# Hot-swap server power supply, 750 W

**Who needs it**
- Data-centre operators. Two units share a server's load, and staff change a failed one from the hot aisle while the server runs.
- 200,000 a year, at a mid-market cost.

**Electrical**
- In: 200–240 V AC through an IEC 60320 C14 inlet.
- Out: 750 W at 12 V within 2%, plus 1.5 A of 12 V standby.
- 96% efficient at half load.
- Rides through 10 ms of lost mains at full load.
- A failed unit must not pull down its neighbour.
- Meets IEC 62368-1 (safety) and IEC 61000-3-2 (harmonics).
- Shows mains, output and fault at the outer face.

**Server bay** (mm, from the case's lower left front corner, seen from outside)
- Opening 80.5 × 40.5; stop 195 behind the front.
- Roof key against wrong insertion: 5 wide, 4 deep, 10 long, at the stop, centred 26.5 from the left.
- Latch slot in the right wall: 3.5 to 13 behind the front, 5 to 10 up.
- Power socket for a 1.6 thick card edge, 65 wide, centred 39.5 from the left, underside 4 up, reaching 11 past the stop; 25 contacts a side at 2.54 pitch.

**Handling**
- Swapped without tools. The release is orange and needs 5–15 N.
- Bears a 100 N pull on the unit and 50 N on the inlet.
- Takes mains plugs up to 24 mm thick and secures the cord.
- Apart from plug and cord, nothing stands out more than 45 mm.
- At most 1.2 kg.

**Cooling**
- Air enters at the socket end at up to 40 °C and leaves at the outer face, at most 20 K warmer.

---

**What 750 W asks of an 80 × 40 mm case**

1. **Loads.** 750 W at 12 V is 62.5 A. Standby adds 18 W. I estimate 50 W of loss at full load, so the mains gives 818 W, about 4 A at 200 V. For a 15 K air rise from 40 °C the flow is 50 / (1.13 × 1005 × 15) = 2.9 l/s. I work to 6.4 mm of creepage between mains and output, and 2.5 mm from mains to earthed steel.

**Sharing the outer face**

2. **Fan.** Inside 1 mm sheet only 38 mm of height is left. A 36 mm fan would fit, but sweeps about 19% less area. I take a 40 × 40 × 28 fan and cut the top and floor away around it. It moves 23 CFM (10.9 l/s) in free air.

3. **Inlet upright.** Its flange is 24 × 31. Lying flat against the fan, it would leave only 6.5 mm on its right for the release and the lights. Upright, it ends at x = 69.5 and leaves 10.5 mm, with the tab beside it and three lights above the tab.

4. **Handle on the fan's right-hand holes.** These lie at x = 38.5, 1 mm from the card edge's centre. On the left-hand holes the pull would be 33 mm off centre and would twist the unit in its bay. Two M3 × 35 screws run through fan and panel into a 6 mm steel rod bent to a U. A hook-and-loop strap on the rod holds the cord.

**Two folded shells**

5. **Steel, 1.0 mm, galvanised.** Aluminium would be lighter, but I estimate 0.9 kg with steel, so the mass limit doesn't call for it. The base is floor, end panel and right wall; the cover is top, left wall and air-inlet grille.

6. **End panel folded from the floor.** A separate panel would send the whole handle pull through its screws. This one has a 35 mm long bend to the floor, starting 3.5 mm from the handle's axis. The fan's cut-out frees the panel's left end, so an ear there is held by two screws 22 mm apart, which stop it turning. A smaller ear ties the panel to the right wall against the plug's force.

7. **Flush screws.** The sides must slide. A 5.2 mm head at 120° sinks 0.64 mm into the sheet; at 90° it would need 1.1 mm and break through. Threads are in drawn collars, and the left front ones sit in pockets of the fan's frame.

**A catch that a thumb can clear**

8. **Separate spring leaf.** A spring with the same 60.5 mm arm, cut from the wall itself, would see 3 × 200,000 × 1 × 4.9 / (2 × 60.5²) = 400 MPa, above the roughly 220 MPa yield of this sheet. So the leaf is stainless 420, 0.8 × 12 mm, hardened to 48 HRC and riveted inside the wall. At 10 N on the tab it sees 10 × 64.5 / 1.06 = 610 MPa at the first rivet hole, its weakest section, still well under its yield of roughly 1,300 MPa.

9. **Travel.** The catch stands 1.9 mm proud. The panel's slot stops the leaf after 3.2 mm, when the tab has moved 4.3 mm as a straight lever, nearer 5 with the leaf's bow, and the catch is below flush. A 24 mm plug clears the resting tab by 1.2 mm and blocks the rest of its travel, so the cord comes out first.

**Mains to 12 V under 33 mm of headroom**

10. **Power train.** A boost stage makes 400 V and shapes the mains current. A resonant half-bridge then drives a 16:1 transformer: 200 V / 16 = 12.5 V, close to the output before losses. MOSFETs rectify, and more of them isolate a dead unit from the server's rail. A small flyback supplies standby. Neither these MOSFETs nor the flyback is drawn.

11. **Energy store.** One 390 µF, 450 V capacitor, 25 × 45 mm, lies flat because it can't stand in the 33 mm above the board. At −20% capacitance, from the ripple's valley, it gives ½ × 312 µF × (385² − 305²) = 8.6 J, or 10.7 ms at 803 W, standby included.

12. **Liners.** Clipped leads end 2.0 mm above the steel floor and the boost choke 1.9 mm below the cover, both under 2.5 mm. A 0.25 mm flame-retardant film covers each side.

13. **62.5 A.** A 2 × 10 mm copper busbar helps the board's return copper: even if it carries everything, 3.1 A/mm² in the bar and 4.8 A/mm² in its 2 × 6.5 mm legs.

14. **Heat.** Bridge, boost transistor and diode (12 W) share one aluminium sink; the half-bridge transistors (6 W) have another. Both lie along the airflow.

15. **Board support.** Six posts: four near the corners, one beside the boost choke and one beside the transformer, the heaviest parts.

**Making 200,000 a year**

- Base, cover: progressive dies; one thickness, bend reliefs, collars for threads.
- Leaf: progressive die while soft, then hardened and tempered.
- Tab: PC-ABS moulded over the leaf, keyed through a hole.
- Handle: rod cut, bent, tapped and coated black; straight legs for the threads.
- Sinks: two lengths of one extrusion.
- Busbar: blanked, tumbled, tinned; rounded corners.
- Liners, labels: steel-rule die; flat outlines with round corners.
- Boards: reflow, then wave solder.
- Bought: fan, inlet, strap, magnetics, semiconductors, fasteners.

**Order of assembly**

1. Screw the power parts to their sinks; solder everything to the main board; stake the capacitor, boost choke and control card with silicone.
2. Clinch posts and earth stud into the base; fit earth lug and light card.
3. Screw on the fan; hold the handle to the panel and screw it on from behind the fan; snap in the inlet.
4. Slide in the leaf with its tab; rivet it.
5. Lay in the liner, screw down the board, connect the wires.
6. Stick the second liner in the cover; lower and screw on the cover.
7. Test earth bond and insulation, burn in, apply labels and strap.

**Check against the brief**

The new power train needed before release isn't in the model yet: it still has the bridge and boost stage.

- Mains input: the C14 inlet is rated 10 A against about 4 A, so met; running from 200 to 240 V is to be tested.
- 750 W, 12 V within 2%: to be tested; I estimate 12.15 V at the parts' limits.
- Standby: to be tested. The fan is still then, and two diodes reach an estimated 137 °C. Either diodes rated for that with a margin must be chosen, or the fan must turn slowly in standby.
- 96% at half load: **missed**, about 94.7% by estimate. The gap is some 5 W. The bridge loses 6 W at full load and about half that here, so removing it wouldn't be enough; this needs another power train. Before release, a bridgeless totem-pole stage with gallium nitride transistors must replace bridge and boost stage, and it has to be worked out which output rectifiers save the rest; both add cost.
- 10 ms ride-through: to be tested; 10.7 ms by sum, if the unwritten firmware holds the 305 V cut-off.
- Failed unit isolated, safety, harmonics: to be tested.
- Load shared by two units: not shown. The control that balances their currents isn't drawn and has to be worked out, then tried on a pair.
- Signals: to be tested. The three lights are there, but the firmware that drives them is unwritten too.
- Bay: met, 80 × 40.1 × 195 with the label. The key notch is 6 wide, 5 deep and 11 long, for a key of 5 × 4 × 10. The catch keeps at least 1.4 mm in its slot with all side play against it.
- Card edge: met in size, 65 × 1.6, 11 past the case; its contacts aren't drawn.
- No tools, orange release: met. Force: to be tested, 8–10 N by estimate.
- 100 N on the handle: to be tested, also on a latched unit, where the catch and its rivets take the pull; about 0.2 mm of give in the panel by estimate.
- 50 N on the inlet: to be tested. The cover's lip shares a push but not a pull, which loads the narrow panel beside the fan grille; the bending stress there has to be worked out before release.
- 24 mm plug: to be tested, also at the worst tolerances. It clears the tab by 1.2 mm at nominal sizes. With a jog 1 mm longer than the leaf's 6.5 mm it would clear by only 0.2 mm, which tolerances can use up; the shorter jog sets the tab nearer the wall and takes some room from the thumb. With the plug in, the tab can draw the catch back by 1.2 × 40 / 53 = 0.9 mm of its 1.4 mm, so it must also be tested that the unit stays latched.
- Cord secured: met, with the strap unwound from the handle to go round the cord. Fully wound, it reaches up to 2.7 mm past the plug's side.
- Stand-out: met, 31.5 mm at the handle and about 38 mm over the wound strap.
- Mass: to be weighed, 0.9 kg by estimate.
- Air rise: to be tested. The outlet has only about 640 mm² open, against 1,095 mm² at the inlet, because of its large hub.
- Cost: not costed; parts and tooling must be priced together with the new power train.

Other trade-offs: the case screws hold in only 2 mm of thread and rely on thread lock. The handle screws are driven from inside, so changing the fan means removing the board. The heavy solder joints need preheat at the wave.

design.py (build123d, millimetres) builds the pieces and their assembly, and ends with product, the parts list, where each made piece names the folder of its shop programs. Its other words: bodies: what moves as one, the first standing still; joins: how the copies of a body hold; joints: a tree, each at 0 in the pose drawn; stops: copies that meet at the end of a range; cables: drawn only; order: each copy with the way it comes from, and how far; show: about six seconds of the product at work; part_of: the larger machine; in_place: wound, tied or threaded where it sits; limbs: a latch, tab or flap that bends as part of its piece; yearly: how many are made in a year; spec: the ratings, loads, sizes and flows of such a product; tools: tool points with their payload. Part 1 of 2:

FILE: design.py
"""750 W hot-swap server power supply: 200-240 V AC in, 12 V 62.5 A out at a card edge."""
import math

from build123d import *


# Case. x runs across from the fan's side, y back from the outer face. Outlines are corners (u, v) or (u, v, radius).
WIDTH, LENGTH, HEIGHT = 80, 195, 40
SHEET, BEND_R = 1, 0.8
OUTER_R = BEND_R + SHEET
RELIEF = 1  # width of a bend relief
CLEAR = OUTER_R + SHEET  # from an outer face to the end of a relief
PLAY = 0.2
FAN_BAY = (43, 29.5)  # the fan is as high as the case, so top and floor are cut away round it
SCREW_BAY = (35, 32)  # room behind the fan for the handle screws
FLOOR_X = 42  # the floor reaches under the fan's round corner and takes the handle's pull there
KEY_X, KEY_W, KEY_MOUTH, KEY_DEPTH, KEY_Z = 26.5, 6, 10, 11, 35  # notch against wrong-way insertion
FAN_WALL_TOP, EAR_Y, EAR_Z = 35.3, 21, (3, 36.5)  # left wall beside the fan, and the panel's ear inside it
LEFT_RIM, RIGHT_RIM = 15, 29.5  # edges of the flanges inside the walls
NOSE_Y, NOSE_Z, NOSE_PLAY, SEAM = 17.5, (13.3, 16.7), 0.3, 0.5  # the left flange's nose lies in a notch of the ear and carries the floor's corner
DRIVER_HOLE = 6.5  # in the ear, for the lights' screwdriver
LEFT_SCREWS = [(17, 9), (17, 31)]  # both hold the ear, so that the handle can't turn it
RIGHT_SCREWS, REAR_SCREW = [(y, 34) for y in (75, 180)], (185, 10)
BRACE_Y, BRACE_TOP, BRACE_SCREW = 11.5, 29, (7.5, 24)  # ear that ties the panel to the right wall against the plug's force
M3, M3_CORE, M3_CLEAR, COLLAR_H, SINK_D, SINK_CONE = 3, 2.5, 3.2, 1, 5.2, 120
VENT, VENT_PITCH, GRILLE_Z = 4.8, 6, 7  # inner end grille
VENTS = [(WIDTH / 2 + VENT_PITCH * (i - 5.5), 11.5 + VENT_PITCH * j) for i in range(12) for j in range(4)]

# Fan, 40 mm standard: holes 32 apart
FAN, FAN_DEPTH, FAN_PITCH, FAN_HOLE, FAN_FLANGE, FAN_BORE, FAN_HUB = 40, 28, 32, 3.4, 4, 38, 22
FAN_X, MID_Z = 22.5, HEIGHT / 2
FAN_ZS = (MID_Z - FAN_PITCH / 2, MID_Z + FAN_PITCH / 2)
FAN_SCREW_X, HANDLE_X = FAN_X - FAN_PITCH / 2, FAN_X + FAN_PITCH / 2
FAN_SCREW_HOLE, FAN_POCKET, FAN_DUCT, FAN_BOSS = 4.2, (6.5, 14.5), 41.8, 5.6  # pockets each side of the frame's middle
GRILLE_D, GRILLE_SQUARE, HUB_D, SPOKE_W, WINDOW_R = 40, 37, 24.6, 2.2, 2
DOME_D, DOME_H = 20, 1.5  # the hub is embossed within its rim and the spokes stay flat

# Handle and cord strap
ROD, HANDLE_OUT, HANDLE_R, HANDLE_TAP = 6, 28.5, 7.5, 8
STRAP_W, STRAP_T, STRAP_PITCH, STRAP_TURNS, STRAP_Z, STRAP_CONE = 10, 1.25, 1.35, 4, 8, 3

# Inlet, IEC 60320 C14, upright
INLET_X, INLET_FLANGE, INLET_CUT, INLET_DEPTH, INLET_TAB = 57.5, (24, 31, 3), (20, 27.5), 16, 8
INLET_L, INLET_R = INLET_X - INLET_CUT[0] / 2, INLET_X + INLET_CUT[0] / 2
INLET_POLES = {"live": (2, -7), "neutral": (2, 7), "earth": (-2, 0)}
LIP_X, LIP_Z = (INLET_L + 0.5, INLET_R - PLAY), MID_Z + INLET_CUT[1] / 2
STEP_X, STEP_Z = 44, 35  # step in the panel's top edge beside the lip

# Latch. The leaf's origin is its kink, on the side toward the wall; its arm runs along -y.
LEAF_T, LEAF_R, LEAF_Z, LEAF_PLAY = 0.8, 1.2, (6.5, 18.5), 0.4
ROOT_Y, ROOT_PAD, TAIL = 44, 1, 19  # riveted to a pad in the right wall
KINK = math.degrees(math.atan(ROOT_PAD / ROOT_Y))
ARM, JOG, TONGUE, TONGUE_Z, KINK_R = ROOT_Y + 7.5, 6.5, 11, (2.5, 14), 10  # the tab clears a mains plug 24 thick
RIVETS_Y, RIVET_HOLE, LEAF_MID = (6, 14), 2.1, sum(LEAF_Z) / 2
PAD = (16, 8, 2)
CATCH_Y, CATCH_OUT, CATCH_LAND = (4, 12), 2, 1.5  # a tooth through the right wall
LEAF_STOP_X = 75  # end of the panel's slot
LATCH_SWING = math.degrees(math.atan((WIDTH - SHEET - LEAF_T - LEAF_STOP_X) / ROOT_Y))
KEYHOLE_D, KEYHOLE_AT = 2, 6.5  # the tab is moulded through it
TAB_L, TAB_H, TAB_T, TAB_FROM, TONGUE_MID = 11, 15.5, 3.2, 1.5, sum(TONGUE_Z) / 2

# Status lights
LED_X, LED_ZS, LED_HOLE, LED_FRONT, LED_LEGS_Y = 72.6, (35.5, 28, 20.5), 3.4, 2, 5.5
LIGHT_CARD_Y, LIGHT_CARD_Z, LIGHT_CARD_T, LIGHT_POST = (3, 26), (19, 37.5), 1.2, (15.5, 23)
LIGHT_SOCKET, LED_LEADS = (22.5, 31.5), [(0, 0, 0.9), (-2.54, 0, 0.9)]  # the socket is surface-mounted and opens rearward

# Labels, without their print
LABEL_X, LABEL_Y, LABEL_T, HUB_LABEL_D = (2.5, 44), (33.5, 178), 0.1, 19.5

# Leads are (x, y, hole) or (x, y, slot along x, slot along y).
# Main board and all that is on it or under it
BOARD_X, BOARD_Y, BOARD_Z, BOARD_T = (3, 76), (33, 193), 4, 1.6
BOARD_TOP = BOARD_Z + BOARD_T
EDGE_X, EDGE_W, EDGE_OUT, FINGERS, PITCH = 39.5, 65, 11, 25, 2.54  # power card edge, 2 x 25 at 2.54
CHOKE_POST, CORE_POST = (21, 83), (44.5, 153)  # beside the two heaviest parts
POSTS, POST_D = [(x, y) for y in (38.5, 187) for x in (8.2, 71)] + [CHOKE_POST, CORE_POST], 4.2  # standoffs and stud lack their flush clinch heads
EARTH_AT, STUD_D, WASHER_T, LUG_T, LUG_BARREL = (50, 24), 4, 0.5, 0.75, 1.65
MAINS_AT, MAINS_HOLE, FAN_PLUG, LIGHT_PLUG = {"neutral": (49.5, 36.5), "live": (56.5, 36.5)}, 1.6, (72, 161), (72, 174)
LINER_T, LINER_R, LINER_X, LINER_LEFT, LINER_RIGHT, LINER_HOLE = 0.25, 0.75, (2 * SHEET, 78.4), (BOARD_Y[0], 178, 33), (68, BOARD_Y[1], 28), 4.6
COVER_LINER_Y = (BOARD_Y[0], 158)  # over all that is at mains voltage
SINK_X, SPINE, SINK_H, FIN_T, FIN_PITCH, FIN_SPAN, FINS = 41, 4, 30, 1.4, 3.6, 17, 3
SINK_PIN, SINK_PIN_HOLE, SINK_PIN_IN = 1.5, 1.45, 4  # the pin is drawn without its knurl
PART_X, PART_SCREW_Z = SINK_X - SPINE / 2, 16
BRIDGE_Y, BOOST_FET_Y, BOOST_DIODE_Y, LOW_FET_Y, HIGH_FET_Y = 60, 78, 90, 104, 117
PFC_SINK = dict(y=71.5, length=49, pins=(-21, 21), parts=(BRIDGE_Y, BOOST_FET_Y, BOOST_DIODE_Y))
LLC_SINK = dict(y=110.5, length=26, pins=(-10.5, 10.5), parts=(LOW_FET_Y, HIGH_FET_Y))
TO220, GBU = (10.3, 4.7, 2.7), (22, 3.5, 3.5)  # width, thickness, thickness at the screw
FET_LEADS = [(-4, PITCH, 1.1), (-8.3, 0, 1.1), (-4, -PITCH, 1.1)]  # all leads are cranked forward, so that their pads lie 3 clear of the sink
DIODE_LEADS = FET_LEADS[::2]
BRIDGE_LEADS = [(-4.5, 2 * PITCH * k, 1.4) for k in (1.5, 0.5, -0.5, -1.5)]
CHOKE_AT, CHOKE_D, CHOKE_W, CHOKE_BASE, CHOKE_LEADS = (19, 62), 31, 15, 1.5, [(-5, -10, 1.4), (5, 10, 1.4)]
BULK_AT, BULK_D, BULK_L, BULK_LEADS = (63, 98.5), 25, 45, [(5, 24, 1.3), (-5, 24, 1.3)]
CORE_AT, CORE = (22, 140), (35, 30, 25)  # PQI35/23 ferrite, 35 x 26 x 23, on a base of 2
CORE_LEADS = [(-2, -12, 1.4), (-10, -12, 1.4), (-12, 12, 7, 1.6), (0, 10.2, 11, 1.6), (0, 13.6, 11, 1.6), (12, 12, 7, 1.6)]
BAR_AT, BAR, BAR_LEG, BAR_LEG_Y = (42, 170), (23, 10, 2), (6.5, 2.8), 6.75
BAR_LEADS = [(0, y, BAR[2] + 0.4, BAR_LEG[0] + 1.5) for y in (-BAR_LEG_Y, BAR_LEG_Y)]
FILTER_AT, FILTER, FILTER_BAR, FILTER_CORE = (22, 168.5), (25, 24, 2.4), 7, (8, 10.5, 12)  # output choke: an arch of bar through a ferrite
FILTER_LEADS = [(0, y, 2.6, 6.6) for y in (-9, 9)]
HEADER_AT, HEADER_RISE, HEADER_TAIL, HEADER_LEADS = (9, 100), 4, 3, [(0, PITCH * (k - 7.5), 1) for k in range(16)]
CONTROL_CARD, CONTROL_X = (43, 31), HEADER_AT[0] - PITCH / 2 - BOARD_T
CLIPPED = 1  # lead ends behind a board
LEAD_OUT = BOARD_T + CLIPPED
SPRING_WASHER = (6, 3.2, 0.4)  # DIN 137 A, pressed flat
PLUG_H, PLUG_PINS = 6, (-3, -1, 1, 3)  # the fan's plug, four poles at 2.0
LIGHT_PLUG_H, LIGHT_PINS = 4.2, [1.25 * (k - 1.5) for k in range(4)]  # the lights' plugs are smaller, so that the two can't be swapped

UP = (Align.CENTER, Align.CENTER, Align.MIN)
DOWN = (Align.CENTER, Align.CENTER, Align.MAX)


def rectangle(us, vs, r):
    return [(us[0], vs[0], r), (us[1], vs[0], r), (us[1], vs[1], r), (us[0], vs[1], r)]


# Faces of the base, each from one end of its bend round to the other
RIGHT_BEND, LEFT_BEND, TOP_BEND, REAR_BEND = WIDTH - OUTER_R, SHEET + OUTER_R, HEIGHT - OUTER_R, LENGTH - OUTER_R
PANEL_BEND_X, PANEL_X, PANEL_TOP = (FLOOR_X, WIDTH - CLEAR), WIDTH - SHEET - PLAY, HEIGHT - SHEET
BRACE_BEND, SLOT_Z = RIGHT_BEND - SHEET, (LEAF_Z[0] - LEAF_PLAY, LEAF_Z[1] + LEAF_PLAY)
FLOOR_FRONT = [(LEFT_BEND, FAN_BAY[1]), (SCREW_BAY[0], FAN_BAY[1], 0.5), (*SCREW_BAY, 0.5), (PANEL_BEND_X[0], SCREW_BAY[1], 1), (PANEL_BEND_X[0], OUTER_R)]
FLOOR_CORNER = [(PANEL_BEND_X[1], OUTER_R), (PANEL_BEND_X[1], CLEAR), (RIGHT_BEND, CLEAR)]
FLOOR_REAR = [(RIGHT_BEND, LENGTH), (LEFT_BEND, LENGTH)]
PANEL_LOW = [(PANEL_BEND_X[0], OUTER_R), (FLOOR_X, OUTER_R + PLAY), (FLOOR_X - RELIEF, OUTER_R + PLAY), (FLOOR_X - RELIEF, 0, 0.5), (LEFT_BEND, 0, 1.5), (LEFT_BEND, EAR_Z[0])]
PANEL_HIGH = [
    (LEFT_BEND, EAR_Z[1]), (LEFT_BEND, HEIGHT, 3), (FAN_BAY[0] - PLAY, HEIGHT), (FAN_BAY[0] - PLAY, PANEL_TOP), (STEP_X, PANEL_TOP), (STEP_X, STEP_Z, 0.5),
    (INLET_L, STEP_Z, 0.5), (INLET_L, HEIGHT - LIP_Z, 1), (INLET_R, HEIGHT - LIP_Z, 1), (INLET_R, PANEL_TOP, 0.5), (PANEL_X, PANEL_TOP, 1),
    (PANEL_X, BRACE_TOP + RELIEF, 0.5), (BRACE_BEND - SHEET, BRACE_TOP + RELIEF), (BRACE_BEND - SHEET, BRACE_TOP), (BRACE_BEND, BRACE_TOP)]  # relief at the ear
PANEL_SLOT = [(BRACE_BEND, SLOT_Z[1]), (LEAF_STOP_X, SLOT_Z[1], 0.4), (LEAF_STOP_X, SLOT_Z[0], 0.4), (PANEL_X, SLOT_Z[0], 0.5),
              (PANEL_X, CLEAR, 0.5), (PANEL_BEND_X[1], CLEAR), (PANEL_BEND_X[1], OUTER_R)]
BRACE = [(OUTER_R, BRACE_TOP), (BRACE_Y, BRACE_TOP, 1), (BRACE_Y, SLOT_Z[1], 1), (OUTER_R, SLOT_Z[1])]
EAR_NOTCH = rectangle((EAR_Y, NOSE_Y - SEAM), (NOSE_Z[0] - NOSE_PLAY, NOSE_Z[1] + NOSE_PLAY), 0.5)
EAR = [(OUTER_R, EAR_Z[0]), (EAR_Y, EAR_Z[0], 1), *EAR_NOTCH, (EAR_Y, EAR_Z[1], 1), (OUTER_R, EAR_Z[1])]
RIGHT_WALL = [(CLEAR, OUTER_R), (CLEAR, CLEAR), (0, CLEAR, 0.5), (0, TOP_BEND, 1), (LENGTH, TOP_BEND, 1), (LENGTH, OUTER_R)]
NOSE = [(FAN_BAY[1], NOSE_Z[1], 0.5), (NOSE_Y, NOSE_Z[1], 0.5), (NOSE_Y, NOSE_Z[0], 0.5), (EAR_Y + SEAM, NOSE_Z[0], 0.5), (EAR_Y + SEAM, EAR_Z[0], 1)]
LEFT_FLANGE = [(LENGTH, OUTER_R), (LENGTH, LEFT_RIM, 1), (FAN_BAY[1], LEFT_RIM, 0.5), *NOSE, (FAN_BAY[1], EAR_Z[0], 0.5), (FAN_BAY[1], OUTER_R)]
CATCH_WINDOW = rectangle((CATCH_Y[0] - 0.5, CATCH_Y[1] + 0.5), (SLOT_Z[0], LEAF_Z[0] + LEAF_R + LEAF_T + LEAF_PLAY), 0.4)
PAD_AT = (ROOT_Y + sum(RIVETS_Y) / 2, LEAF_MID)

# Faces of the cover
RIM_BEND, RIM_Y = RIGHT_BEND - SHEET, (10, LENGTH - CLEAR)
GRILLE_BEND_X = (CLEAR, RIM_BEND - SHEET)
TOP_FAN = [(OUTER_R, FAN_BAY[1]), (SCREW_BAY[0], FAN_BAY[1], 0.5), (SCREW_BAY[0], SCREW_BAY[1], 0.5), (FAN_BAY[0], SCREW_BAY[1], 0.5), (FAN_BAY[0], 0, 0.5),
           (LIP_X[0] - RELIEF, 0, 0.5), (LIP_X[0] - RELIEF, CLEAR), (LIP_X[0], CLEAR), (LIP_X[0], OUTER_R)]
TOP_LIGHTS = [(LIP_X[1], OUTER_R), (LIP_X[1], CLEAR), (LIP_X[1] + RELIEF, CLEAR), (LIP_X[1] + RELIEF, 0, 0.5), (WIDTH - SHEET, 0, 1.5), (WIDTH - SHEET, RIM_Y[0] - RELIEF, 0.5),
              (RIM_BEND - SHEET, RIM_Y[0] - RELIEF), (RIM_BEND - SHEET, RIM_Y[0]), (RIM_BEND, RIM_Y[0])]
TOP_RIGHT = [(RIM_BEND, RIM_Y[1]), (GRILLE_BEND_X[1], RIM_Y[1]), (GRILLE_BEND_X[1], REAR_BEND)]
TOP_KEY = [(KEY_X + KEY_MOUTH / 2, REAR_BEND), (KEY_X + KEY_W / 2, REAR_BEND - 3, 2), (KEY_X + KEY_W / 2, LENGTH - KEY_DEPTH, 1.5),
           (KEY_X - KEY_W / 2, LENGTH - KEY_DEPTH, 1.5), (KEY_X - KEY_W / 2, REAR_BEND - 3, 2), (KEY_X - KEY_MOUTH / 2, REAR_BEND)]
TOP_LEFT = [(GRILLE_BEND_X[0], REAR_BEND), (GRILLE_BEND_X[0], RIM_Y[1]), (OUTER_R, RIM_Y[1])]
LIP = [(LIP_X[0], TOP_BEND), (LIP_X[0], LIP_Z, 0.5), (LIP_X[1], LIP_Z, 0.5), (LIP_X[1], TOP_BEND)]
RIM = [(RIM_Y[0], TOP_BEND), (RIM_Y[0], RIGHT_RIM, 1), (RIM_Y[1], RIGHT_RIM, 1), (RIM_Y[1], TOP_BEND)]
GRILLE = [(GRILLE_BEND_X[1], TOP_BEND), (GRILLE_BEND_X[1], HEIGHT - CLEAR), (PANEL_X, HEIGHT - CLEAR, 0.5), (PANEL_X, GRILLE_Z, 1),
          (2 * SHEET + PLAY, GRILLE_Z, 1), (2 * SHEET + PLAY, LEFT_RIM + 1), (GRILLE_BEND_X[0], LEFT_RIM + 2), (GRILLE_BEND_X[0], TOP_BEND)]
GRILLE_KEY = [(KEY_X - KEY_MOUTH / 2, TOP_BEND), (KEY_X - KEY_MOUTH / 2, KEY_Z, 1), (KEY_X + KEY_MOUTH / 2, KEY_Z, 1), (KEY_X + KEY_MOUTH / 2, TOP_BEND)]
LEFT_WALL = [(RIM_Y[1], TOP_BEND), (RIM_Y[1], HEIGHT - CLEAR), (LENGTH, HEIGHT - CLEAR, 0.5), (LENGTH, 0, 1), (OUTER_R, 0, 1), (OUTER_R, FAN_WALL_TOP, 1),
             (FAN_BAY[1], FAN_WALL_TOP, 0.5), (FAN_BAY[1], TOP_BEND)]

# The catch tooth, (y, x) in the leaf: ramp toward the server, square face toward the hand
TOOTH_Y = (CATCH_Y[1] - ROOT_Y, CATCH_Y[0] - ROOT_Y)
TOOTH = [(TOOTH_Y[0], LEAF_R), (TOOTH_Y[1] + CATCH_LAND, SHEET + CATCH_OUT, 1), (TOOTH_Y[1], SHEET + CATCH_OUT, 0.4), (TOOTH_Y[1], LEAF_R)]
NOTCH = [(TOOTH_Y[0] + RELIEF, 0), (TOOTH_Y[0] + RELIEF, LEAF_R + 2 * LEAF_T, 0.4), (TOOTH_Y[0], LEAF_R + 2 * LEAF_T, 0.4), (TOOTH_Y[0], LEAF_R + LEAF_T)]  # (y, in from the edge)
NOTCH += [(sum(TOOTH_Y) - y, *rest) for y, *rest in NOTCH[::-1]]
LEAF_TIP = [(-ARM - TAB_FROM, LEAF_Z[0]), (-ARM - TAB_FROM, TONGUE_Z[0], 0.5), (-ARM - TONGUE, TONGUE_Z[0], 1.5), (-ARM - TONGUE, TONGUE_Z[1], 1.5),
            (-ARM - TAB_FROM, TONGUE_Z[1]), (-ARM - TAB_FROM, LEAF_Z[1])]
LEAF_TAIL = [(TAIL, LEAF_Z[1], 1.5), (TAIL, LEAF_Z[0], 1.5)]
TAB_ON_LEAF = Pos(-JOG - LEAF_T / 2, -ARM - TAB_FROM, TONGUE_MID)

BOARD = [(BOARD_X[0], BOARD_Y[0], 1), (BOARD_X[1], BOARD_Y[0], 1), (BOARD_X[1], BOARD_Y[1], 1), (EDGE_X + EDGE_W / 2, BOARD_Y[1], 1),
         (EDGE_X + EDGE_W / 2, LENGTH + EDGE_OUT, 1), (EDGE_X - EDGE_W / 2, LENGTH + EDGE_OUT, 1), (EDGE_X - EDGE_W / 2, BOARD_Y[1], 1), (BOARD_X[0], BOARD_Y[1], 1)]
LINER_BENDS = (LINER_X[0] + LINER_R + LINER_T, LINER_X[1] - LINER_R - LINER_T)
LINER_FLOOR = [(LINER_BENDS[0], BOARD_Y[0]), (BOARD_X[1] + 0.5, BOARD_Y[0], 1), (BOARD_X[1] + 0.5, LINER_RIGHT[0]), (LINER_BENDS[1], LINER_RIGHT[0]),
               (LINER_BENDS[1], BOARD_Y[1]), (LINER_BENDS[0], BOARD_Y[1])]
CONTROL_OUTLINE, CONTROL_HEADER_AT = rectangle((-CONTROL_CARD[0] / 2, CONTROL_CARD[0] / 2), (0, CONTROL_CARD[1]), 1), (0, HEADER_RISE)
LIGHT_OUTLINE = rectangle((-LIGHT_CARD_Y[1], -LIGHT_CARD_Y[0]), LIGHT_CARD_Z, 1)
SINK_PINS = [(SINK_X, sink["y"] + y) for sink in (PFC_SINK, LLC_SINK) for y in sink["pins"]]
SOLDERED = [((PART_X, BRIDGE_Y), BRIDGE_LEADS), ((PART_X, BOOST_DIODE_Y), DIODE_LEADS), *[((PART_X, y), FET_LEADS) for y in (BOOST_FET_Y, LOW_FET_Y, HIGH_FET_Y)],
            (CHOKE_AT, CHOKE_LEADS), (BULK_AT, BULK_LEADS), (CORE_AT, CORE_LEADS), (HEADER_AT, HEADER_LEADS), (BAR_AT, BAR_LEADS), (FILTER_AT, FILTER_LEADS),
            *[(at, [(0, 0, SINK_PIN + 0.2)]) for at in SINK_PINS], *[(at, [(0, 0, MAINS_HOLE)]) for at in MAINS_AT.values()]]


def outline(corners):
    """A face from corners, rounded where they have a radius."""
    with BuildSketch() as face:
        Polygon(*[c[:2] for c in corners], align=None)
        for u, v, r in (c for c in corners if len(c) == 3):
            fillet(face.vertices().sort_by_distance((u, v, 0))[0], r)
    return face.sketch

def bend(start, end, u, v, r=BEND_R, t=SHEET):
    """A right-angle bend about the line from start to end, between the faces that look along u and v."""
    start, end = Vector(start), Vector(end)
    with BuildPart() as part:
        with BuildSketch(Plane((start + end) / 2, u, Vector(u).cross(Vector(v)))):
            Circle(r + t)
            Circle(r, mode=Mode.SUBTRACT)
            Rectangle(r + t, r + t, align=Align.MIN, mode=Mode.INTERSECT)
        extrude(amount=(end - start).length / 2, both=True)
    return part.part

def grille_windows():
    """The four openings between hub, rim and spokes, about the fan's axis."""
    with BuildSketch() as windows:
        Circle(GRILLE_D / 2)
        Rectangle(GRILLE_SQUARE, GRILLE_SQUARE, mode=Mode.INTERSECT)
        Circle(HUB_D / 2, mode=Mode.SUBTRACT)
        for angle in (45, -45):
            Rectangle(2 * FAN, SPOKE_W, rotation=angle, mode=Mode.SUBTRACT)
        fillet(windows.vertices(), WINDOW_R)
    return windows.sketch


def sink_corners():
    """(x, z): a spine with fins near its top, which reach out over the parts."""
    half = [(SPINE / 2, 0, 0.5)]
    for top in (SINK_H - k * FIN_PITCH for k in reversed(range(FINS))):
        half += [(SPINE / 2, top - FIN_T, 0.5), (FIN_SPAN / 2, top - FIN_T, 0.5), (FIN_SPAN / 2, top, 0.5), (SPINE / 2, top, 0.5)]
    return half[:-1] + [(-x, z, r) for x, z, r in half[-2::-1]]


def make_base():
    with BuildPart() as base:
        with BuildSketch():  # floor
            add(outline(FLOOR_FRONT + FLOOR_CORNER + FLOOR_REAR))
            with Locations(POSTS):
                Circle(POST_D / 2, mode=Mode.SUBTRACT)
            with Locations(EARTH_AT):
                Circle(STUD_D / 2, mode=Mode.SUBTRACT)
        extrude(amount=SHEET)
        with BuildSketch(Plane.XZ):  # end panel
            add(outline(PANEL_LOW + PANEL_HIGH + PANEL_SLOT))
            with Locations((FAN_X, MID_Z)):
                add(grille_windows(), mode=Mode.SUBTRACT)
            for d, places in ((FAN_SCREW_HOLE, [(FAN_SCREW_X, z) for z in FAN_ZS]), (M3_CLEAR, [(HANDLE_X, z) for z in FAN_ZS]), (LED_HOLE, [(LED_X, z) for z in LED_ZS])):
                with Locations(places):
                    Circle(d / 2, mode=Mode.SUBTRACT)
        extrude(amount=-SHEET)
        for y, mode in ((0, Mode.ADD), (SHEET, Mode.SUBTRACT)):  # raised hub
            with Locations(Plane.XZ.offset(-y) * Pos(FAN_X, MID_Z)):
                Cone(DOME_D / 2 + DOME_H, DOME_D / 2, DOME_H, align=UP, mode=mode)
        with BuildSketch(Plane.YZ.offset(SHEET)):  # inside the cover's left wall
            add([outline(EAR), outline(LEFT_FLANGE)])
            with Locations(LIGHT_POST):
                Circle(DRIVER_HOLE / 2, mode=Mode.SUBTRACT)
        extrude(amount=SHEET)
        with BuildSketch(Plane.YZ.offset(WIDTH - SHEET)):  # inside the right wall
            add(outline(BRACE))
        extrude(amount=-SHEET)
        for x, places, inward in ((SHEET, [*LEFT_SCREWS, REAR_SCREW], UP), (WIDTH - SHEET, [BRACE_SCREW], DOWN)):  # tapped collars
            with Locations(*[Plane.YZ.offset(x) * Pos(at) for at in places]):
                Cylinder((M3 + SHEET) / 2, SHEET + COLLAR_H, align=inward)
                Cylinder(M3 / 2, SHEET + COLLAR_H, align=inward, mode=Mode.SUBTRACT)
        with BuildSketch(Plane.YZ.offset(WIDTH)):  # right wall
            add(outline(RIGHT_WALL))
            add(outline(CATCH_WINDOW), mode=Mode.SUBTRACT)
            with Locations(LIGHT_POST):
                Circle(POST_D / 2, mode=Mode.SUBTRACT)
        extrude(amount=-SHEET)
        for x, mode in ((WIDTH - SHEET, Mode.ADD), (WIDTH, Mode.SUBTRACT)):  # pad for the leaf, which sinks the rivet heads
            with BuildSketch(Plane.YZ.offset(x - ROOT_PAD)):
                with Locations(PAD_AT):
                    RectangleRounded(*PAD)
            extrude(amount=ROOT_PAD, taper=-45, mode=mode)
        with Locations(*[Plane.YZ.offset(WIDTH) * Pos(ROOT_Y + y, LEAF_MID) for y in RIVETS_Y]):
            Hole(RIVET_HOLE / 2, 2 * SHEET + ROOT_PAD)
        with Locations(*[Plane.YZ.offset(WIDTH) * Pos(at) for at in [*RIGHT_SCREWS, BRACE_SCREW]]):
            CounterSinkHole(M3_CLEAR / 2, SINK_D / 2, SHEET, SINK_CONE)
        add(bend((PANEL_BEND_X[0], OUTER_R, OUTER_R), (PANEL_BEND_X[1], OUTER_R, OUTER_R), (0, -1, 0), (0, 0, -1)))
        add(bend((LEFT_BEND, OUTER_R, EAR_Z[0]), (LEFT_BEND, OUTER_R, EAR_Z[1]), (0, -1, 0), (-1, 0, 0)))
        add(bend((BRACE_BEND, OUTER_R, SLOT_Z[1]), (BRACE_BEND, OUTER_R, BRACE_TOP), (0, -1, 0), (1, 0, 0)))
        add(bend((LEFT_BEND, FAN_BAY[1], OUTER_R), (LEFT_BEND, LENGTH, OUTER_R), (-1, 0, 0), (0, 0, -1)))
        add(bend((RIGHT_BEND, CLEAR, OUTER_R), (RIGHT_BEND, LENGTH, OUTER_R), (1, 0, 0), (0, 0, -1)))
    return base.part


def make_cover():
    with BuildPart() as cover:
        with BuildSketch(Plane.XY.offset(HEIGHT)):  # top
            add(outline(TOP_FAN + TOP_LIGHTS + TOP_RIGHT + TOP_KEY + TOP_LEFT))
        extrude(amount=-SHEET)
        with BuildSketch(Plane.XZ):  # lip over the inlet
            add(outline(LIP))
        extrude(amount=-SHEET)
        with BuildSketch(Plane.XZ.offset(-LENGTH)):  # air inlet
            add(outline(GRILLE + GRILLE_KEY))
            with Locations(VENTS):
                RectangleRounded(VENT, VENT, 0.5, mode=Mode.SUBTRACT)
        extrude(amount=SHEET)
        with BuildSketch(Plane.YZ):
            add(outline(LEFT_WALL))
        extrude(amount=SHEET)
        with Locations(*[Pos(0, y, z) * Rot(Y=-90) for y, z in [*LEFT_SCREWS, REAR_SCREW]]):
            CounterSinkHole(M3_CLEAR / 2, SINK_D / 2, SHEET, SINK_CONE)
        with BuildSketch(Plane.YZ.offset(WIDTH - SHEET)):  # inside the base's right wall
            add(outline(RIM))
        extrude(amount=-SHEET)
        with Locations(*[Plane.YZ.offset(WIDTH - SHEET) * Pos(at) for at in RIGHT_SCREWS]):
            Cylinder((M3 + SHEET) / 2, SHEET + COLLAR_H, align=DOWN)
            Cylinder(M3 / 2, SHEET + COLLAR_H, align=DOWN, mode=Mode.SUBTRACT)
        add(bend((LIP_X[0], OUTER_R, TOP_BEND), (LIP_X[1], OUTER_R, TOP_BEND), (0, -1, 0), (0, 0, 1)))
        add(bend((OUTER_R, FAN_BAY[1], TOP_BEND), (OUTER_R, RIM_Y[1], TOP_BEND), (-1, 0, 0), (0, 0, 1)))
        add(bend((RIM_BEND, RIM_Y[0], TOP_BEND), (RIM_BEND, RIM_Y[1], TOP_BEND), (1, 0, 0), (0, 0, 1)))
        for x0, x1 in ((GRILLE_BEND_X[0], KEY_X - KEY_MOUTH / 2), (KEY_X + KEY_MOUTH / 2, GRILLE_BEND_X[1])):
            add(bend((x0, REAR_BEND, TOP_BEND), (x1, REAR_BEND, TOP_BEND), (0, 1, 0), (0, 0, 1)))
    return cover.part


def make_latch_leaf():
    t, r, (low, high), lean = LEAF_T, LEAF_R, LEAF_Z, math.tan(math.radians(KINK))
    with BuildPart() as leaf:
        with BuildSketch():  # tail, arm, jog and tongue
            add(outline([(TAIL * lean, TAIL), (0, 0, KINK_R), (0, -ARM, r + t), (-JOG, -ARM, r), (-JOG, -ARM - TONGUE), (-JOG - t, -ARM - TONGUE),
                         (-JOG - t, -ARM + t, r + t), (-t, -ARM + t, r), (-t, t * lean / 2, KINK_R + t), (TAIL * lean - t, TAIL)]))
        extrude(amount=high)
        with BuildSketch(Plane.YZ):
            add(outline(LEAF_TAIL + [(y, low + d, *radius) for y, d, *radius in NOTCH] + LEAF_TIP))
            with Locations(*[(y, LEAF_MID) for y in RIVETS_Y]):
                Circle(RIVET_HOLE / 2, mode=Mode.SUBTRACT)
            with Locations((-ARM - KEYHOLE_AT, TONGUE_MID)):
                Circle(KEYHOLE_D / 2, mode=Mode.SUBTRACT)
        extrude(amount=2 * JOG, both=True, mode=Mode.INTERSECT)
        add(bend((r, TOOTH_Y[0], low + r + t), (r, TOOTH_Y[1], low + r + t), (-1, 0, 0), (0, 0, -1), r, t))
        with BuildSketch(Plane.XY.offset(low)):  # catch tooth
            add(outline([(x, y, *radius) for y, x, *radius in TOOTH]))
        extrude(amount=t)
    return leaf.part


def make_release_tab():
    """Moulded over the leaf's tongue, which enters at y = 0."""
    with BuildPart() as tab:
        with BuildSketch(Plane.YZ):
            add(outline([(0, -TAB_H / 2, 1.2), (0, TAB_H / 2, 1.2), (-TAB_L, TAB_H / 2, 3), (-TAB_L, -TAB_H / 2, 2)]))
        extrude(amount=TAB_T / 2, both=True, taper=2)
        fillet(tab.edges().group_by(Axis.X)[0] + tab.edges().group_by(Axis.X)[-1], 0.8)
        add(TAB_ON_LEAF.inverse() * make_latch_leaf(), mode=Mode.SUBTRACT)
    return tab.part


def make_handle():
    z = FAN_PITCH / 2
    with BuildPart() as handle:
        with BuildLine(Plane.YZ):
            FilletPolyline((0, z), (-HANDLE_OUT, z), (-HANDLE_OUT, -z), (0, -z), radius=HANDLE_R)
        with BuildSketch(Plane.XZ):
            with Locations((0, z)):
                Circle(ROD / 2)
        sweep()
        with Locations(*[Pos(0, 0, side * z) * Rot(X=-90) for side in (1, -1)]):
            Hole(M3 / 2, HANDLE_TAP)
            Hole(M3_CORE / 2, HANDLE_TAP + 2)
    return handle.part


def make_strap():
    outer = ROD / 2 + STRAP_TURNS * STRAP_PITCH + STRAP_T
    with BuildPart() as strap:
        with BuildSketch():  # a spiral of half turns
            for k in range(2 * STRAP_TURNS):
                with BuildSketch(mode=Mode.PRIVATE) as half:
                    Circle((ROD + k * STRAP_PITCH) / 2 + STRAP_T)
                    Circle((ROD + k * STRAP_PITCH) / 2, mode=Mode.SUBTRACT)
                    split(bisect_by=Plane.XZ, keep=Keep.BOTTOM if k % 2 else Keep.TOP)
                with Locations((k % 2 * STRAP_PITCH / 2, 0)):
                    add(half.sketch)
        extrude(amount=STRAP_W + 2 * STRAP_CONE)
        with BuildSketch(Plane.XZ):  # the inner turns ride up the handle's bend
            Polygon((ROD / 2 - 1, STRAP_CONE + 1.5), (outer, 0), (outer, STRAP_W), (ROD / 2 - 1, STRAP_W + STRAP_CONE + 1.5), align=None)
        revolve(axis=Axis.Z, mode=Mode.INTERSECT)
    return strap.part


def liner_wall(front, rear, high):
    return [(front, LINER_R + LINER_T), (front, high, 2), (rear, high, 2), (rear, LINER_R + LINER_T)]


def make_liner():
    r = LINER_R + LINER_T
    with BuildPart() as liner:
        with BuildSketch():
            add(outline(LINER_FLOOR))
            with Locations(POSTS):
                Circle(LINER_HOLE / 2, mode=Mode.SUBTRACT)
        extrude(amount=LINER_T)
        for x, side, wall in zip(LINER_X, (-1, 1), (LINER_LEFT, LINER_RIGHT)):
            add(bend((x - side * r, wall[0], r), (x - side * r, wall[1], r), (side, 0, 0), (0, 0, -1), LINER_R, LINER_T))
            with BuildSketch(Plane.YZ.offset(x)):
                add(outline(liner_wall(*wall)))
            extrude(amount=-side * LINER_T)
    return liner.part


def make_cover_liner():
    with BuildPart() as liner:
        with BuildSketch():
            add(outline(rectangle(BOARD_X, COVER_LINER_Y, 2)))
        extrude(amount=LINER_T)
    return liner.part


def make_rating_label():
    with BuildPart() as label:
        with BuildSketch():
            add(outline(rectangle(LABEL_X, LABEL_Y, 2)))
        extrude(amount=LABEL_T)
    return label.part


def make_hub_label():
    with BuildPart() as label:
        Cylinder(HUB_LABEL_D / 2, LABEL_T, align=UP)
    return label.part


def make_sink(y, length, pins, parts):
    """An extrusion along y that stands on the board, with a tapped hole for each part and two solder pins."""
    with BuildPart() as sink:
        with BuildSketch(Plane.XZ):
            add(outline(sink_corners()))
        extrude(amount=length / 2, both=True)
        with Locations(*[Plane.YZ * Pos(at - y, PART_SCREW_Z) for at in parts]):
            Hole(M3 / 2)
        with Locations(*[(0, at) for at in pins]):
            Cylinder(SINK_PIN_HOLE / 2, SINK_PIN_IN + 1, align=UP, mode=Mode.SUBTRACT)
    return sink.part


def make_pfc_sink():
    return make_sink(**PFC_SINK)


def make_llc_sink():
    return make_sink(**LLC_SINK)


def busbar_corners():
    """(y, z), with z = 0 on the board: a plate on two solder legs."""
    (length, high, _), (leg, deep) = BAR, BAR_LEG
    half = [(length / 2, high, 1.5), (length / 2, 0, 1), (BAR_LEG_Y + leg / 2, 0), (BAR_LEG_Y + leg / 2, -deep, 1), (BAR_LEG_Y - leg / 2, -deep, 1), (BAR_LEG_Y - leg / 2, 0)]
    return half + [(-y, *rest) for y, *rest in half[::-1]]


def make_busbar():
    with BuildPart() as bar:
        with BuildSketch(Plane.YZ):
            add(outline(busbar_corners()))
        extrude(amount=BAR[2] / 2, both=True)
    return bar.part


def lead_holes(leads):
    with BuildSketch() as holes:
        for x, y, *size in leads:
            with Locations((x, y)):
                if len(size) == 1:
                    Circle(size[0] / 2)
                else:
                    SlotOverall(max(size), min(size), rotation=90 * (size[1] > size[0]))
    return holes.sketch


def make_board(corners, thickness, soldered, screws=()):
    with BuildPart() as board:
        with BuildSketch():
            add(outline(corners))
            for at, leads in [*soldered, *[(at, [(0, 0, M3_CLEAR)]) for at in screws]]:
                with Locations(at):
                    add(lead_holes(leads), mode=Mode.SUBTRACT)
        extrude(amount=thickness)
    return board.part

def make_main_board():
    return make_board(BOARD, BOARD_T, SOLDERED, POSTS)


def make_control_card():
    return make_board(CONTROL_OUTLINE, BOARD_T, [(CONTROL_HEADER_AT, [(y, x, d) for x, y, d in HEADER_LEADS])])


def make_light_card():
    return make_board(LIGHT_OUTLINE, LIGHT_CARD_T, [((-LED_LEGS_Y, z), LED_LEADS) for z in LED_ZS], [(-LIGHT_POST[0], LIGHT_POST[1])])


# Bought parts

def legs(leads, top, out=LEAD_OUT):
    """Leads from their ends under the board up to top."""
    with BuildPart() as part:
        with BuildSketch(Plane.XY.offset(top)):
            add(lead_holes([(x, y, *[s - 0.2 for s in size]) for x, y, *size in leads]))
        extrude(amount=-top - out)
    return part.part


def make_power_part(package, leads):
    """An insulated package with its back on x = 0."""
    width, thick, at_screw = package
    back = (Align.MAX, Align.CENTER, Align.MIN)
    with BuildPart() as part:
        with Locations((0, 0, 3.5)):
            Box(at_screw, width, PART_SCREW_Z, align=back)
            Box(thick, width, 9, align=back)
        add(legs(leads, 4.3))
        for x, y, d in leads:
            with Locations((0, y, 3.5)):
                Box(-x, d - 0.4, 0.6, align=back)
        with Locations(Plane.YZ * Pos(0, PART_SCREW_Z)):
            Hole(M3_CLEAR / 2)
    return part.part


def make_choke():
    with BuildPart() as choke:
        with Locations(Plane.YZ * Pos(0, CHOKE_D / 2 + 0.5)):
            Cylinder(CHOKE_D / 2, CHOKE_W)
            Cylinder(CHOKE_D / 6, CHOKE_W, mode=Mode.SUBTRACT)
        fillet(choke.edges().filter_by(GeomType.CIRCLE), 4)
        Box(CHOKE_W, CHOKE_D - 6, CHOKE_BASE, align=UP)
        add(legs(CHOKE_LEADS, 1))
    return choke.part


def make_bulk_capacitor():
    axis = BULK_D / 2 + 0.5
    with BuildPart() as can:
        with Locations(Plane.XZ * Pos(0, axis)):
            Cylinder(BULK_D / 2, BULK_L)
        fillet(can.edges().filter_by(GeomType.CIRCLE), 1)
        add(legs(BULK_LEADS, axis + 0.5))
        with Locations(*[(x, y - 1, axis) for x, y, _ in BULK_LEADS]):
            Box(0.8, 2, 0.8)
    return can.part


def make_silicone_bed():
    with BuildPart() as bed:
        Box(BULK_D / 2, BULK_L * 0.6, 2, align=UP)
        with Locations(Plane.XZ * Pos(0, BULK_D / 2 + 0.5)):
            Cylinder(BULK_D / 2, BULK_L, mode=Mode.SUBTRACT)
    return bed.part


def make_silicone_bead():
    """A fillet along the foot of a part."""
    with BuildPart() as bead:
        with BuildSketch(Plane.XZ):
            Polygon((0, 0), (3, 0), (0, CHOKE_BASE), align=None)
        extrude(amount=CHOKE_D / 3, both=True)
    return bead.part


def make_transformer():
    wide, long, high = CORE
    with BuildPart() as transformer:
        with Locations((0, 0, high / 2 + 1)):
            Box(wide, long - 4, high - 2)  # ferrite
            Box(wide - 5, long, high - 10, mode=Mode.SUBTRACT)
            Cylinder(long / 2, high - 10)  # litz and foil windings
        Box(wide, long, 2, align=UP)
        add(legs(CORE_LEADS, 1))
    return transformer.part


def make_output_choke():
    long, high, thick = FILTER
    with BuildPart() as choke:
        Box(thick, long, high, align=UP)
        Box(thick, long - 2 * FILTER_BAR, high - FILTER_BAR, align=UP, mode=Mode.SUBTRACT)
        with Locations((0, 0, high - FILTER_BAR / 2)):
            Box(*FILTER_CORE)
        add(legs(FILTER_LEADS, 0))
    return choke.part


def make_header():
    with BuildPart() as header:
        Box(PITCH, PITCH * len(HEADER_LEADS), PITCH, align=UP)
        add(legs(HEADER_LEADS, HEADER_RISE + 0.5))
        with Locations(*[Plane.YZ * Pos(y, HEADER_RISE) for _, y, _ in HEADER_LEADS]):
            Cylinder(0.35, PITCH / 2 + HEADER_TAIL, align=DOWN)
    return header.part


def make_led():
    """3 mm lamp with its legs bent, in the light card's frame: the dome looks along +x."""
    rise, long = WIDTH - BOARD_Z - LIGHT_CARD_T - LED_X, LED_LEGS_Y + LED_FRONT
    with BuildPart() as led:
        with BuildSketch(Plane.XY.offset(rise)):
            add(outline([(long - 5.2, 0), (long, 0), (long, 1.5, 1.45), (long - 4.2, 1.5), (long - 4.2, 1.9), (long - 5.2, 1.9)]))
        revolve(axis=Axis((0, 0, rise), (1, 0, 0)))
        for lead, z in zip(LED_LEADS, (rise - 1.27, rise + 1.27)):
            add(legs([lead], z + 0.3, LIGHT_CARD_T + CLIPPED))
            with Locations((lead[0], 0, z)):
                Box(long - 5 - lead[0], 0.4, 0.4, align=(Align.MIN, Align.CENTER, Align.CENTER))
    return led.part


def make_inlet():
    """C14: recess 24.25 x 16.3, pins 2 x 4 at 14, earth 4 off and 3 longer. The flange's back is z = 0."""
    wide, high, thick = INLET_FLANGE
    floor = thick - 17
    with BuildPart() as inlet:
        with BuildSketch():
            RectangleRounded(wide, high, 1.5)
        extrude(amount=thick)
        fillet(inlet.edges().group_by(Axis.Z)[-1], 0.5)
        with BuildSketch():
            RectangleRounded(INLET_CUT[0] - PLAY, INLET_CUT[1] - PLAY, 1.2)
        extrude(amount=-INLET_DEPTH)
        with BuildSketch(Plane.XY.offset(thick)):
            half = [(8.15, 12.125, 1), (-3.15, 12.125, 1), (-8.15, 7.125, 1)]
            add(outline(half + [(x, -y, r) for x, y, r in half[::-1]]))
        extrude(amount=floor - thick, mode=Mode.SUBTRACT)
        for pole, at in INLET_POLES.items():
            with Locations((*at, floor)):
                Box(4, 2, 15 if pole == "earth" else 12, align=UP)
                Box(4.8, 0.8, INLET_DEPTH + INLET_TAB + floor, align=DOWN)
        with BuildSketch(Plane.XZ):  # snaps behind the panel
            for side in (-1, 1):
                x = side * INLET_CUT[0] / 2
                Polygon((x - side / 2, -SHEET - 0.05), (x + side * 0.6, -SHEET - 0.05), (x - side / 2, -7), align=None)
        extrude(amount=4, both=True)
    return inlet.part


def make_fan_frame():
    """The outlet face is z = 0."""
    with BuildPart() as frame:
        with BuildSketch():
            RectangleRounded(FAN, FAN, (FAN - FAN_PITCH) / 2)
        extrude(amount=FAN_DEPTH)
        with BuildSketch(Plane.XY.offset(FAN_FLANGE)):  # pockets between flanges, duct and corner ribs
            with PolarLocations(FAN / 2, 4):
                with GridLocations(1, sum(FAN_POCKET), 1, 2):
                    Rectangle(FAN - FAN_PITCH + FAN_BOSS, FAN_POCKET[1] - FAN_POCKET[0])
            Circle(FAN_DUCT / 2, mode=Mode.SUBTRACT)
            with GridLocations(FAN_PITCH, FAN_PITCH, 2, 2):
                Circle(FAN_BOSS / 2, mode=Mode.SUBTRACT)
        extrude(amount=FAN_DEPTH - 2 * FAN_FLANGE, mode=Mode.SUBTRACT)
        Cylinder(FAN_BORE / 2, FAN_DEPTH, align=UP, mode=Mode.SUBTRACT)
        with GridLocations(FAN_PITCH, FAN_PITCH, 2, 2):
            Hole(FAN_HOLE / 2)
        Cylinder(FAN_HUB / 2, 7, align=UP)  # motor
        with PolarLocations((FAN_HUB + FAN_BORE) / 4, 5, start_angle=15):  # guide vanes
            Box((FAN_BORE - FAN_HUB) / 2 + 1.5, 0.9, 7, rotation=(0, 0, 15), align=UP)
    return frame.part


def make_fan_rotor():
    low, high, tip, chord = 7.4, FAN_DEPTH - 0.5, FAN_BORE / 2 - 0.5, 18
    with BuildPart() as blade:
        for r, lean in ((FAN_HUB / 2 - 2.5, 62), (tip + 2, 45)):
            with BuildSketch(Plane((r, 0, (low + high) / 2), (0, math.cos(math.radians(lean)), math.sin(math.radians(lean))), (1, 0, 0))):
                with BuildLine():
                    for camber in (1, 2):
                        ThreePointArc((-chord / 2, 0), (0, camber), (chord / 2, 0))
                make_face()
        loft()
        Cylinder(tip, high, align=UP, mode=Mode.INTERSECT)
    with BuildPart() as rotor:
        with Locations((0, 0, low)):
            Cylinder(FAN_HUB / 2, high - low, align=UP)
        fillet(rotor.edges().group_by(Axis.Z)[-1], 1.5)
        with PolarLocations(0, 5):
            add(blade.part)
    return rotor.part


def cross_recess(top, span, deep):
    with BuildPart() as recess:
        with BuildSketch(Plane.XZ, Plane.YZ):
            Polygon((-span / 2, top), (-0.4, top - deep), (0.4, top - deep), (span / 2, top), align=None)
        extrude(amount=span / 9, both=True)
    return recess.part


def make_pan_screw(d, length, head=5.6, high=2.4):
    with BuildPart() as screw:
        Cylinder(head / 2, high, align=UP)
        fillet(screw.edges().sort_by(Axis.Z)[-1], 0.65 * high)
        Cylinder(d / 2, length, align=DOWN)
        add(cross_recess(high, 0.6 * head, 0.7 * high), mode=Mode.SUBTRACT)
    return screw.part


def make_case_screw():
    with BuildPart() as screw:
        Cone(M3 / 2, SINK_D / 2, (SINK_D - M3) / 2 / math.tan(math.radians(SINK_CONE / 2)), align=DOWN)
        Cylinder(M3 / 2, 3, align=DOWN)
        add(cross_recess(0, 2.8, 1.3), mode=Mode.SUBTRACT)
    return screw.part


def make_ring(outer, inner, high):
    with BuildPart() as ring:
        Cylinder(outer / 2, high, align=UP)
        Hole(inner / 2)
    return ring.part


def make_pin(d, length):
    with BuildPart() as pin:
        Cylinder(d / 2, length, align=UP)
    return pin.part


def make_nut():
    with BuildPart() as nut:
        with BuildSketch():
            RegularPolygon(3.5, 6, major_radius=False)
            Circle(STUD_D / 2, mode=Mode.SUBTRACT)
        extrude(amount=3.2)
    return nut.part


def make_earth_lug():
    with BuildPart() as lug:
        with BuildSketch():
            Circle(4)
            Rectangle(8, 2.8, align=(Align.MIN, Align.CENTER))
            Circle(2.15, mode=Mode.SUBTRACT)
        extrude(amount=LUG_T)
        with BuildSketch(Plane.YZ.offset(6.2)):
            with Locations((0, LUG_BARREL)):
                Circle(LUG_BARREL)
                Circle(0.9, mode=Mode.SUBTRACT)
        extrude(amount=4.8)
    return lug.part


def make_rivet():
    """As set: oval head on z = 0, the tail rolled over the leaf."""
    grip = SHEET + LEAF_T
    with BuildPart() as rivet:
        with BuildSketch(Plane.XZ):
            add(outline([(0, 0.6), (1.8, 0.6, 0.5), (1.8, 0), (1, 0), (1, -grip), (1.5, -grip), (1.5, -grip - 0.4, 0.3), (0.7, -grip - 0.4), (0.7, -1.4), (0, -1.4)]))
        revolve(axis=Axis.Z)
    return rivet.part


# Seats: z of each looks out of the face that it names
FRONT, BACK, LEFT, RIGHT = Rot(X=90), Rot(X=-90), Rot(Y=-90), Rot(Y=90)
LEAF_AT = Pos(WIDTH - SHEET - ROOT_PAD, ROOT_Y) * Rot(Z=KINK)
LIGHT_CARD_AT = Location(Plane((WIDTH - BOARD_Z, 0, 0), (0, -1, 0), (-1, 0, 0)))
ON_BOARD = Pos(0, 0, BOARD_TOP)
HANDLE_SEATS = [Pos(HANDLE_X, SHEET + FAN_DEPTH, z) * BACK for z in FAN_ZS]
BOARD_SEATS = [*[ON_BOARD * Pos(at) for at in POSTS], Pos(WIDTH - BOARD_Z - LIGHT_CARD_T, *LIGHT_POST) * LEFT]
PART_SEATS = [ON_BOARD * Pos(PART_X - (GBU if y == BRIDGE_Y else TO220)[2], y, PART_SCREW_Z) * LEFT for y in PFC_SINK["parts"] + LLC_SINK["parts"]]
ON_WASHER = Pos(0, 0, SPRING_WASHER[2])

if __name__ == "__main__":
    standoff, board_screw, case_screw = make_ring(POST_D, M3, BOARD_Z), make_pan_screw(M3, 5), make_case_screw()
    fan_screw, handle_screw, part_screw = make_pan_screw(4, 10, 6.4, 2.4), make_pan_screw(M3, 35), make_pan_screw(M3, 8)
    mosfet, led, rivet, sink_pin = make_power_part(TO220, FET_LEADS), make_led(), make_rivet(), make_pin(SINK_PIN, SINK_PIN_IN + LEAD_OUT)
    spring_washer, bead = make_ring(*SPRING_WASHER), make_silicone_bead()
    leds = [LIGHT_CARD_AT * Pos(-LED_LEGS_Y, z, LIGHT_CARD_T) * led for z in LED_ZS]
    assembly = Compound(children=[
        Location() * make_base(),  # Base-1
        Location() * make_cover(),  # Cover-1
        *[Pos(0, y, z) * LEFT * case_screw for y, z in [*LEFT_SCREWS, REAR_SCREW]],  # Case screw
        *[Pos(WIDTH, y, z) * RIGHT * case_screw for y, z in [*RIGHT_SCREWS, BRACE_SCREW]],  # Case screw
        LEAF_AT * make_latch_leaf(),  # Latch leaf-1
        LEAF_AT * TAB_ON_LEAF * make_release_tab(),  # Release tab-1
        *[Pos(WIDTH - ROOT_PAD, ROOT_Y + y, LEAF_MID) * RIGHT * rivet for y in RIVETS_Y],  # Rivet
        Pos(FAN_X, SHEET, MID_Z) * BACK * make_fan_frame(),  # Fan frame-1
        Pos(FAN_X, SHEET, MID_Z) * BACK * make_fan_rotor(),  # Fan rotor-1
        *[Pos(FAN_SCREW_X, 0, z) * FRONT * fan_screw for z in FAN_ZS],  # Fan screw
        Pos(HANDLE_X, 0, MID_Z) * make_handle(),  # Handle-1
        *[seat * ON_WASHER * handle_screw for seat in HANDLE_SEATS],  # Handle screw
        Pos(HANDLE_X, -HANDLE_OUT, STRAP_Z) * Rot(Z=-60) * make_strap(),  # Cord strap-1
        Pos(INLET_X, 0, MID_Z) * FRONT * make_inlet(),  # Mains inlet-1
        Pos(EARTH_AT) * make_pin(STUD_D, 8),  # Earth stud-1
        Pos(*EARTH_AT, SHEET) * make_ring(8, 4.3, WASHER_T),  # Toothed washer-1
        Pos(*EARTH_AT, SHEET + WASHER_T) * make_earth_lug(),  # Earth lug-1
        Pos(*EARTH_AT, SHEET + WASHER_T + LUG_T) * make_nut(),  # Earth nut-1
        *[Pos(at) * standoff for at in POSTS],  # Standoff
        Pos(WIDTH, *LIGHT_POST) * LEFT * standoff,  # Standoff
        Pos(0, 0, SHEET) * make_liner(),  # Liner-1
        Pos(0, 0, HEIGHT - SHEET - LINER_T) * make_cover_liner(),  # Cover liner-1
        Pos(0, 0, BOARD_Z) * make_main_board(),  # Main board-1
        *[seat * ON_WASHER * board_screw for seat in BOARD_SEATS],  # Board screw
        ON_BOARD * Pos(SINK_X, PFC_SINK["y"]) * make_pfc_sink(),  # PFC heat sink-1
        ON_BOARD * Pos(SINK_X, LLC_SINK["y"]) * make_llc_sink(),  # LLC heat sink-1
        *[ON_BOARD * Pos(*at, -LEAD_OUT) * sink_pin for at in SINK_PINS],  # Solder pin
        ON_BOARD * Pos(PART_X, BRIDGE_Y) * make_power_part(GBU, BRIDGE_LEADS),  # Bridge rectifier-1
        ON_BOARD * Pos(PART_X, BOOST_DIODE_Y) * make_power_part(TO220, DIODE_LEADS),  # Boost diode-1
        *[ON_BOARD * Pos(PART_X, y) * mosfet for y in (BOOST_FET_Y, LOW_FET_Y, HIGH_FET_Y)],  # MOSFET
        *[seat * ON_WASHER * part_screw for seat in PART_SEATS],  # Sink screw
        *[seat * spring_washer for seat in BOARD_SEATS + PART_SEATS + HANDLE_SEATS],  # Spring washer
        ON_BOARD * Pos(CHOKE_AT) * make_choke(),  # PFC choke-1
        *[ON_BOARD * Pos(CHOKE_AT) * Rot(Z=turn) * Pos(CHOKE_W / 2, 0) * bead for turn in (0, 180)],  # Silicone bead
        ON_BOARD * Pos(CONTROL_X, HEADER_AT[1]) * Rot(Z=180) * bead,  # Silicone bead-3
        ON_BOARD * Pos(BULK_AT) * make_bulk_capacitor(),  # Bulk capacitor-1
        ON_BOARD * Pos(BULK_AT) * make_silicone_bed(),  # Silicone bed-1
        ON_BOARD * Pos(CORE_AT) * make_transformer(),  # Transformer-1
        ON_BOARD * Pos(FILTER_AT) * make_output_choke(),  # Output choke-1
        ON_BOARD * Pos(BAR_AT) * make_busbar(),  # Busbar-1
        ON_BOARD * Pos(HEADER_AT) * make_header(),  # Card header-1
        ON_BOARD * Pos(CONTROL_X, HEADER_AT[1]) * Location(Plane.YZ) * make_control_card(),  # Control card-1
        LIGHT_CARD_AT * make_light_card(),  # Light card-1
        *leds[:2],  # Green LED
        leds[2],  # Amber LED-1
        Pos(0, 0, HEIGHT) * make_rating_label(),  # Rating label-1
        Pos(FAN_X, -DOME_H, MID_Z) * FRONT * make_hub_label(),  # Hub label-1
    ])


def made(folder, material, finish, **more):
    return dict(folder=folder, material=material, finish=finish, **more)


def bought(name, material, finish, grams, **more):
    return dict(bought=name, material=material, finish=finish, grams=grams, **more)


def thread(d, pitch, start, end):
    return [{"male": True, "d": d, "pitch": pitch, "from": [0, 0, start], "to": [0, 0, end]}]


def copies(name, *numbers):
    return [f"{name}-{n}" for n in numbers]


def put(names, way, travel):
    return {"put": [names] if isinstance(names, str) else names, "from": way, "travel": travel}


def wire(d, finish, *points):
    return {"d": d, "finish": finish, "through": [["case", list(at), list(way)] for at, way in points]}


def inlet_tab(pole):
    return INLET_X + INLET_POLES[pole][0], INLET_DEPTH + INLET_TAB, MID_Z + INLET_POLES[pole][1]


X, Y, Z, MINUS_X, MINUS_Y, MINUS_Z = [1, 0, 0], [0, 1, 0], [0, 0, 1], [-1, 0, 0], [0, -1, 0], [0, 0, -1]
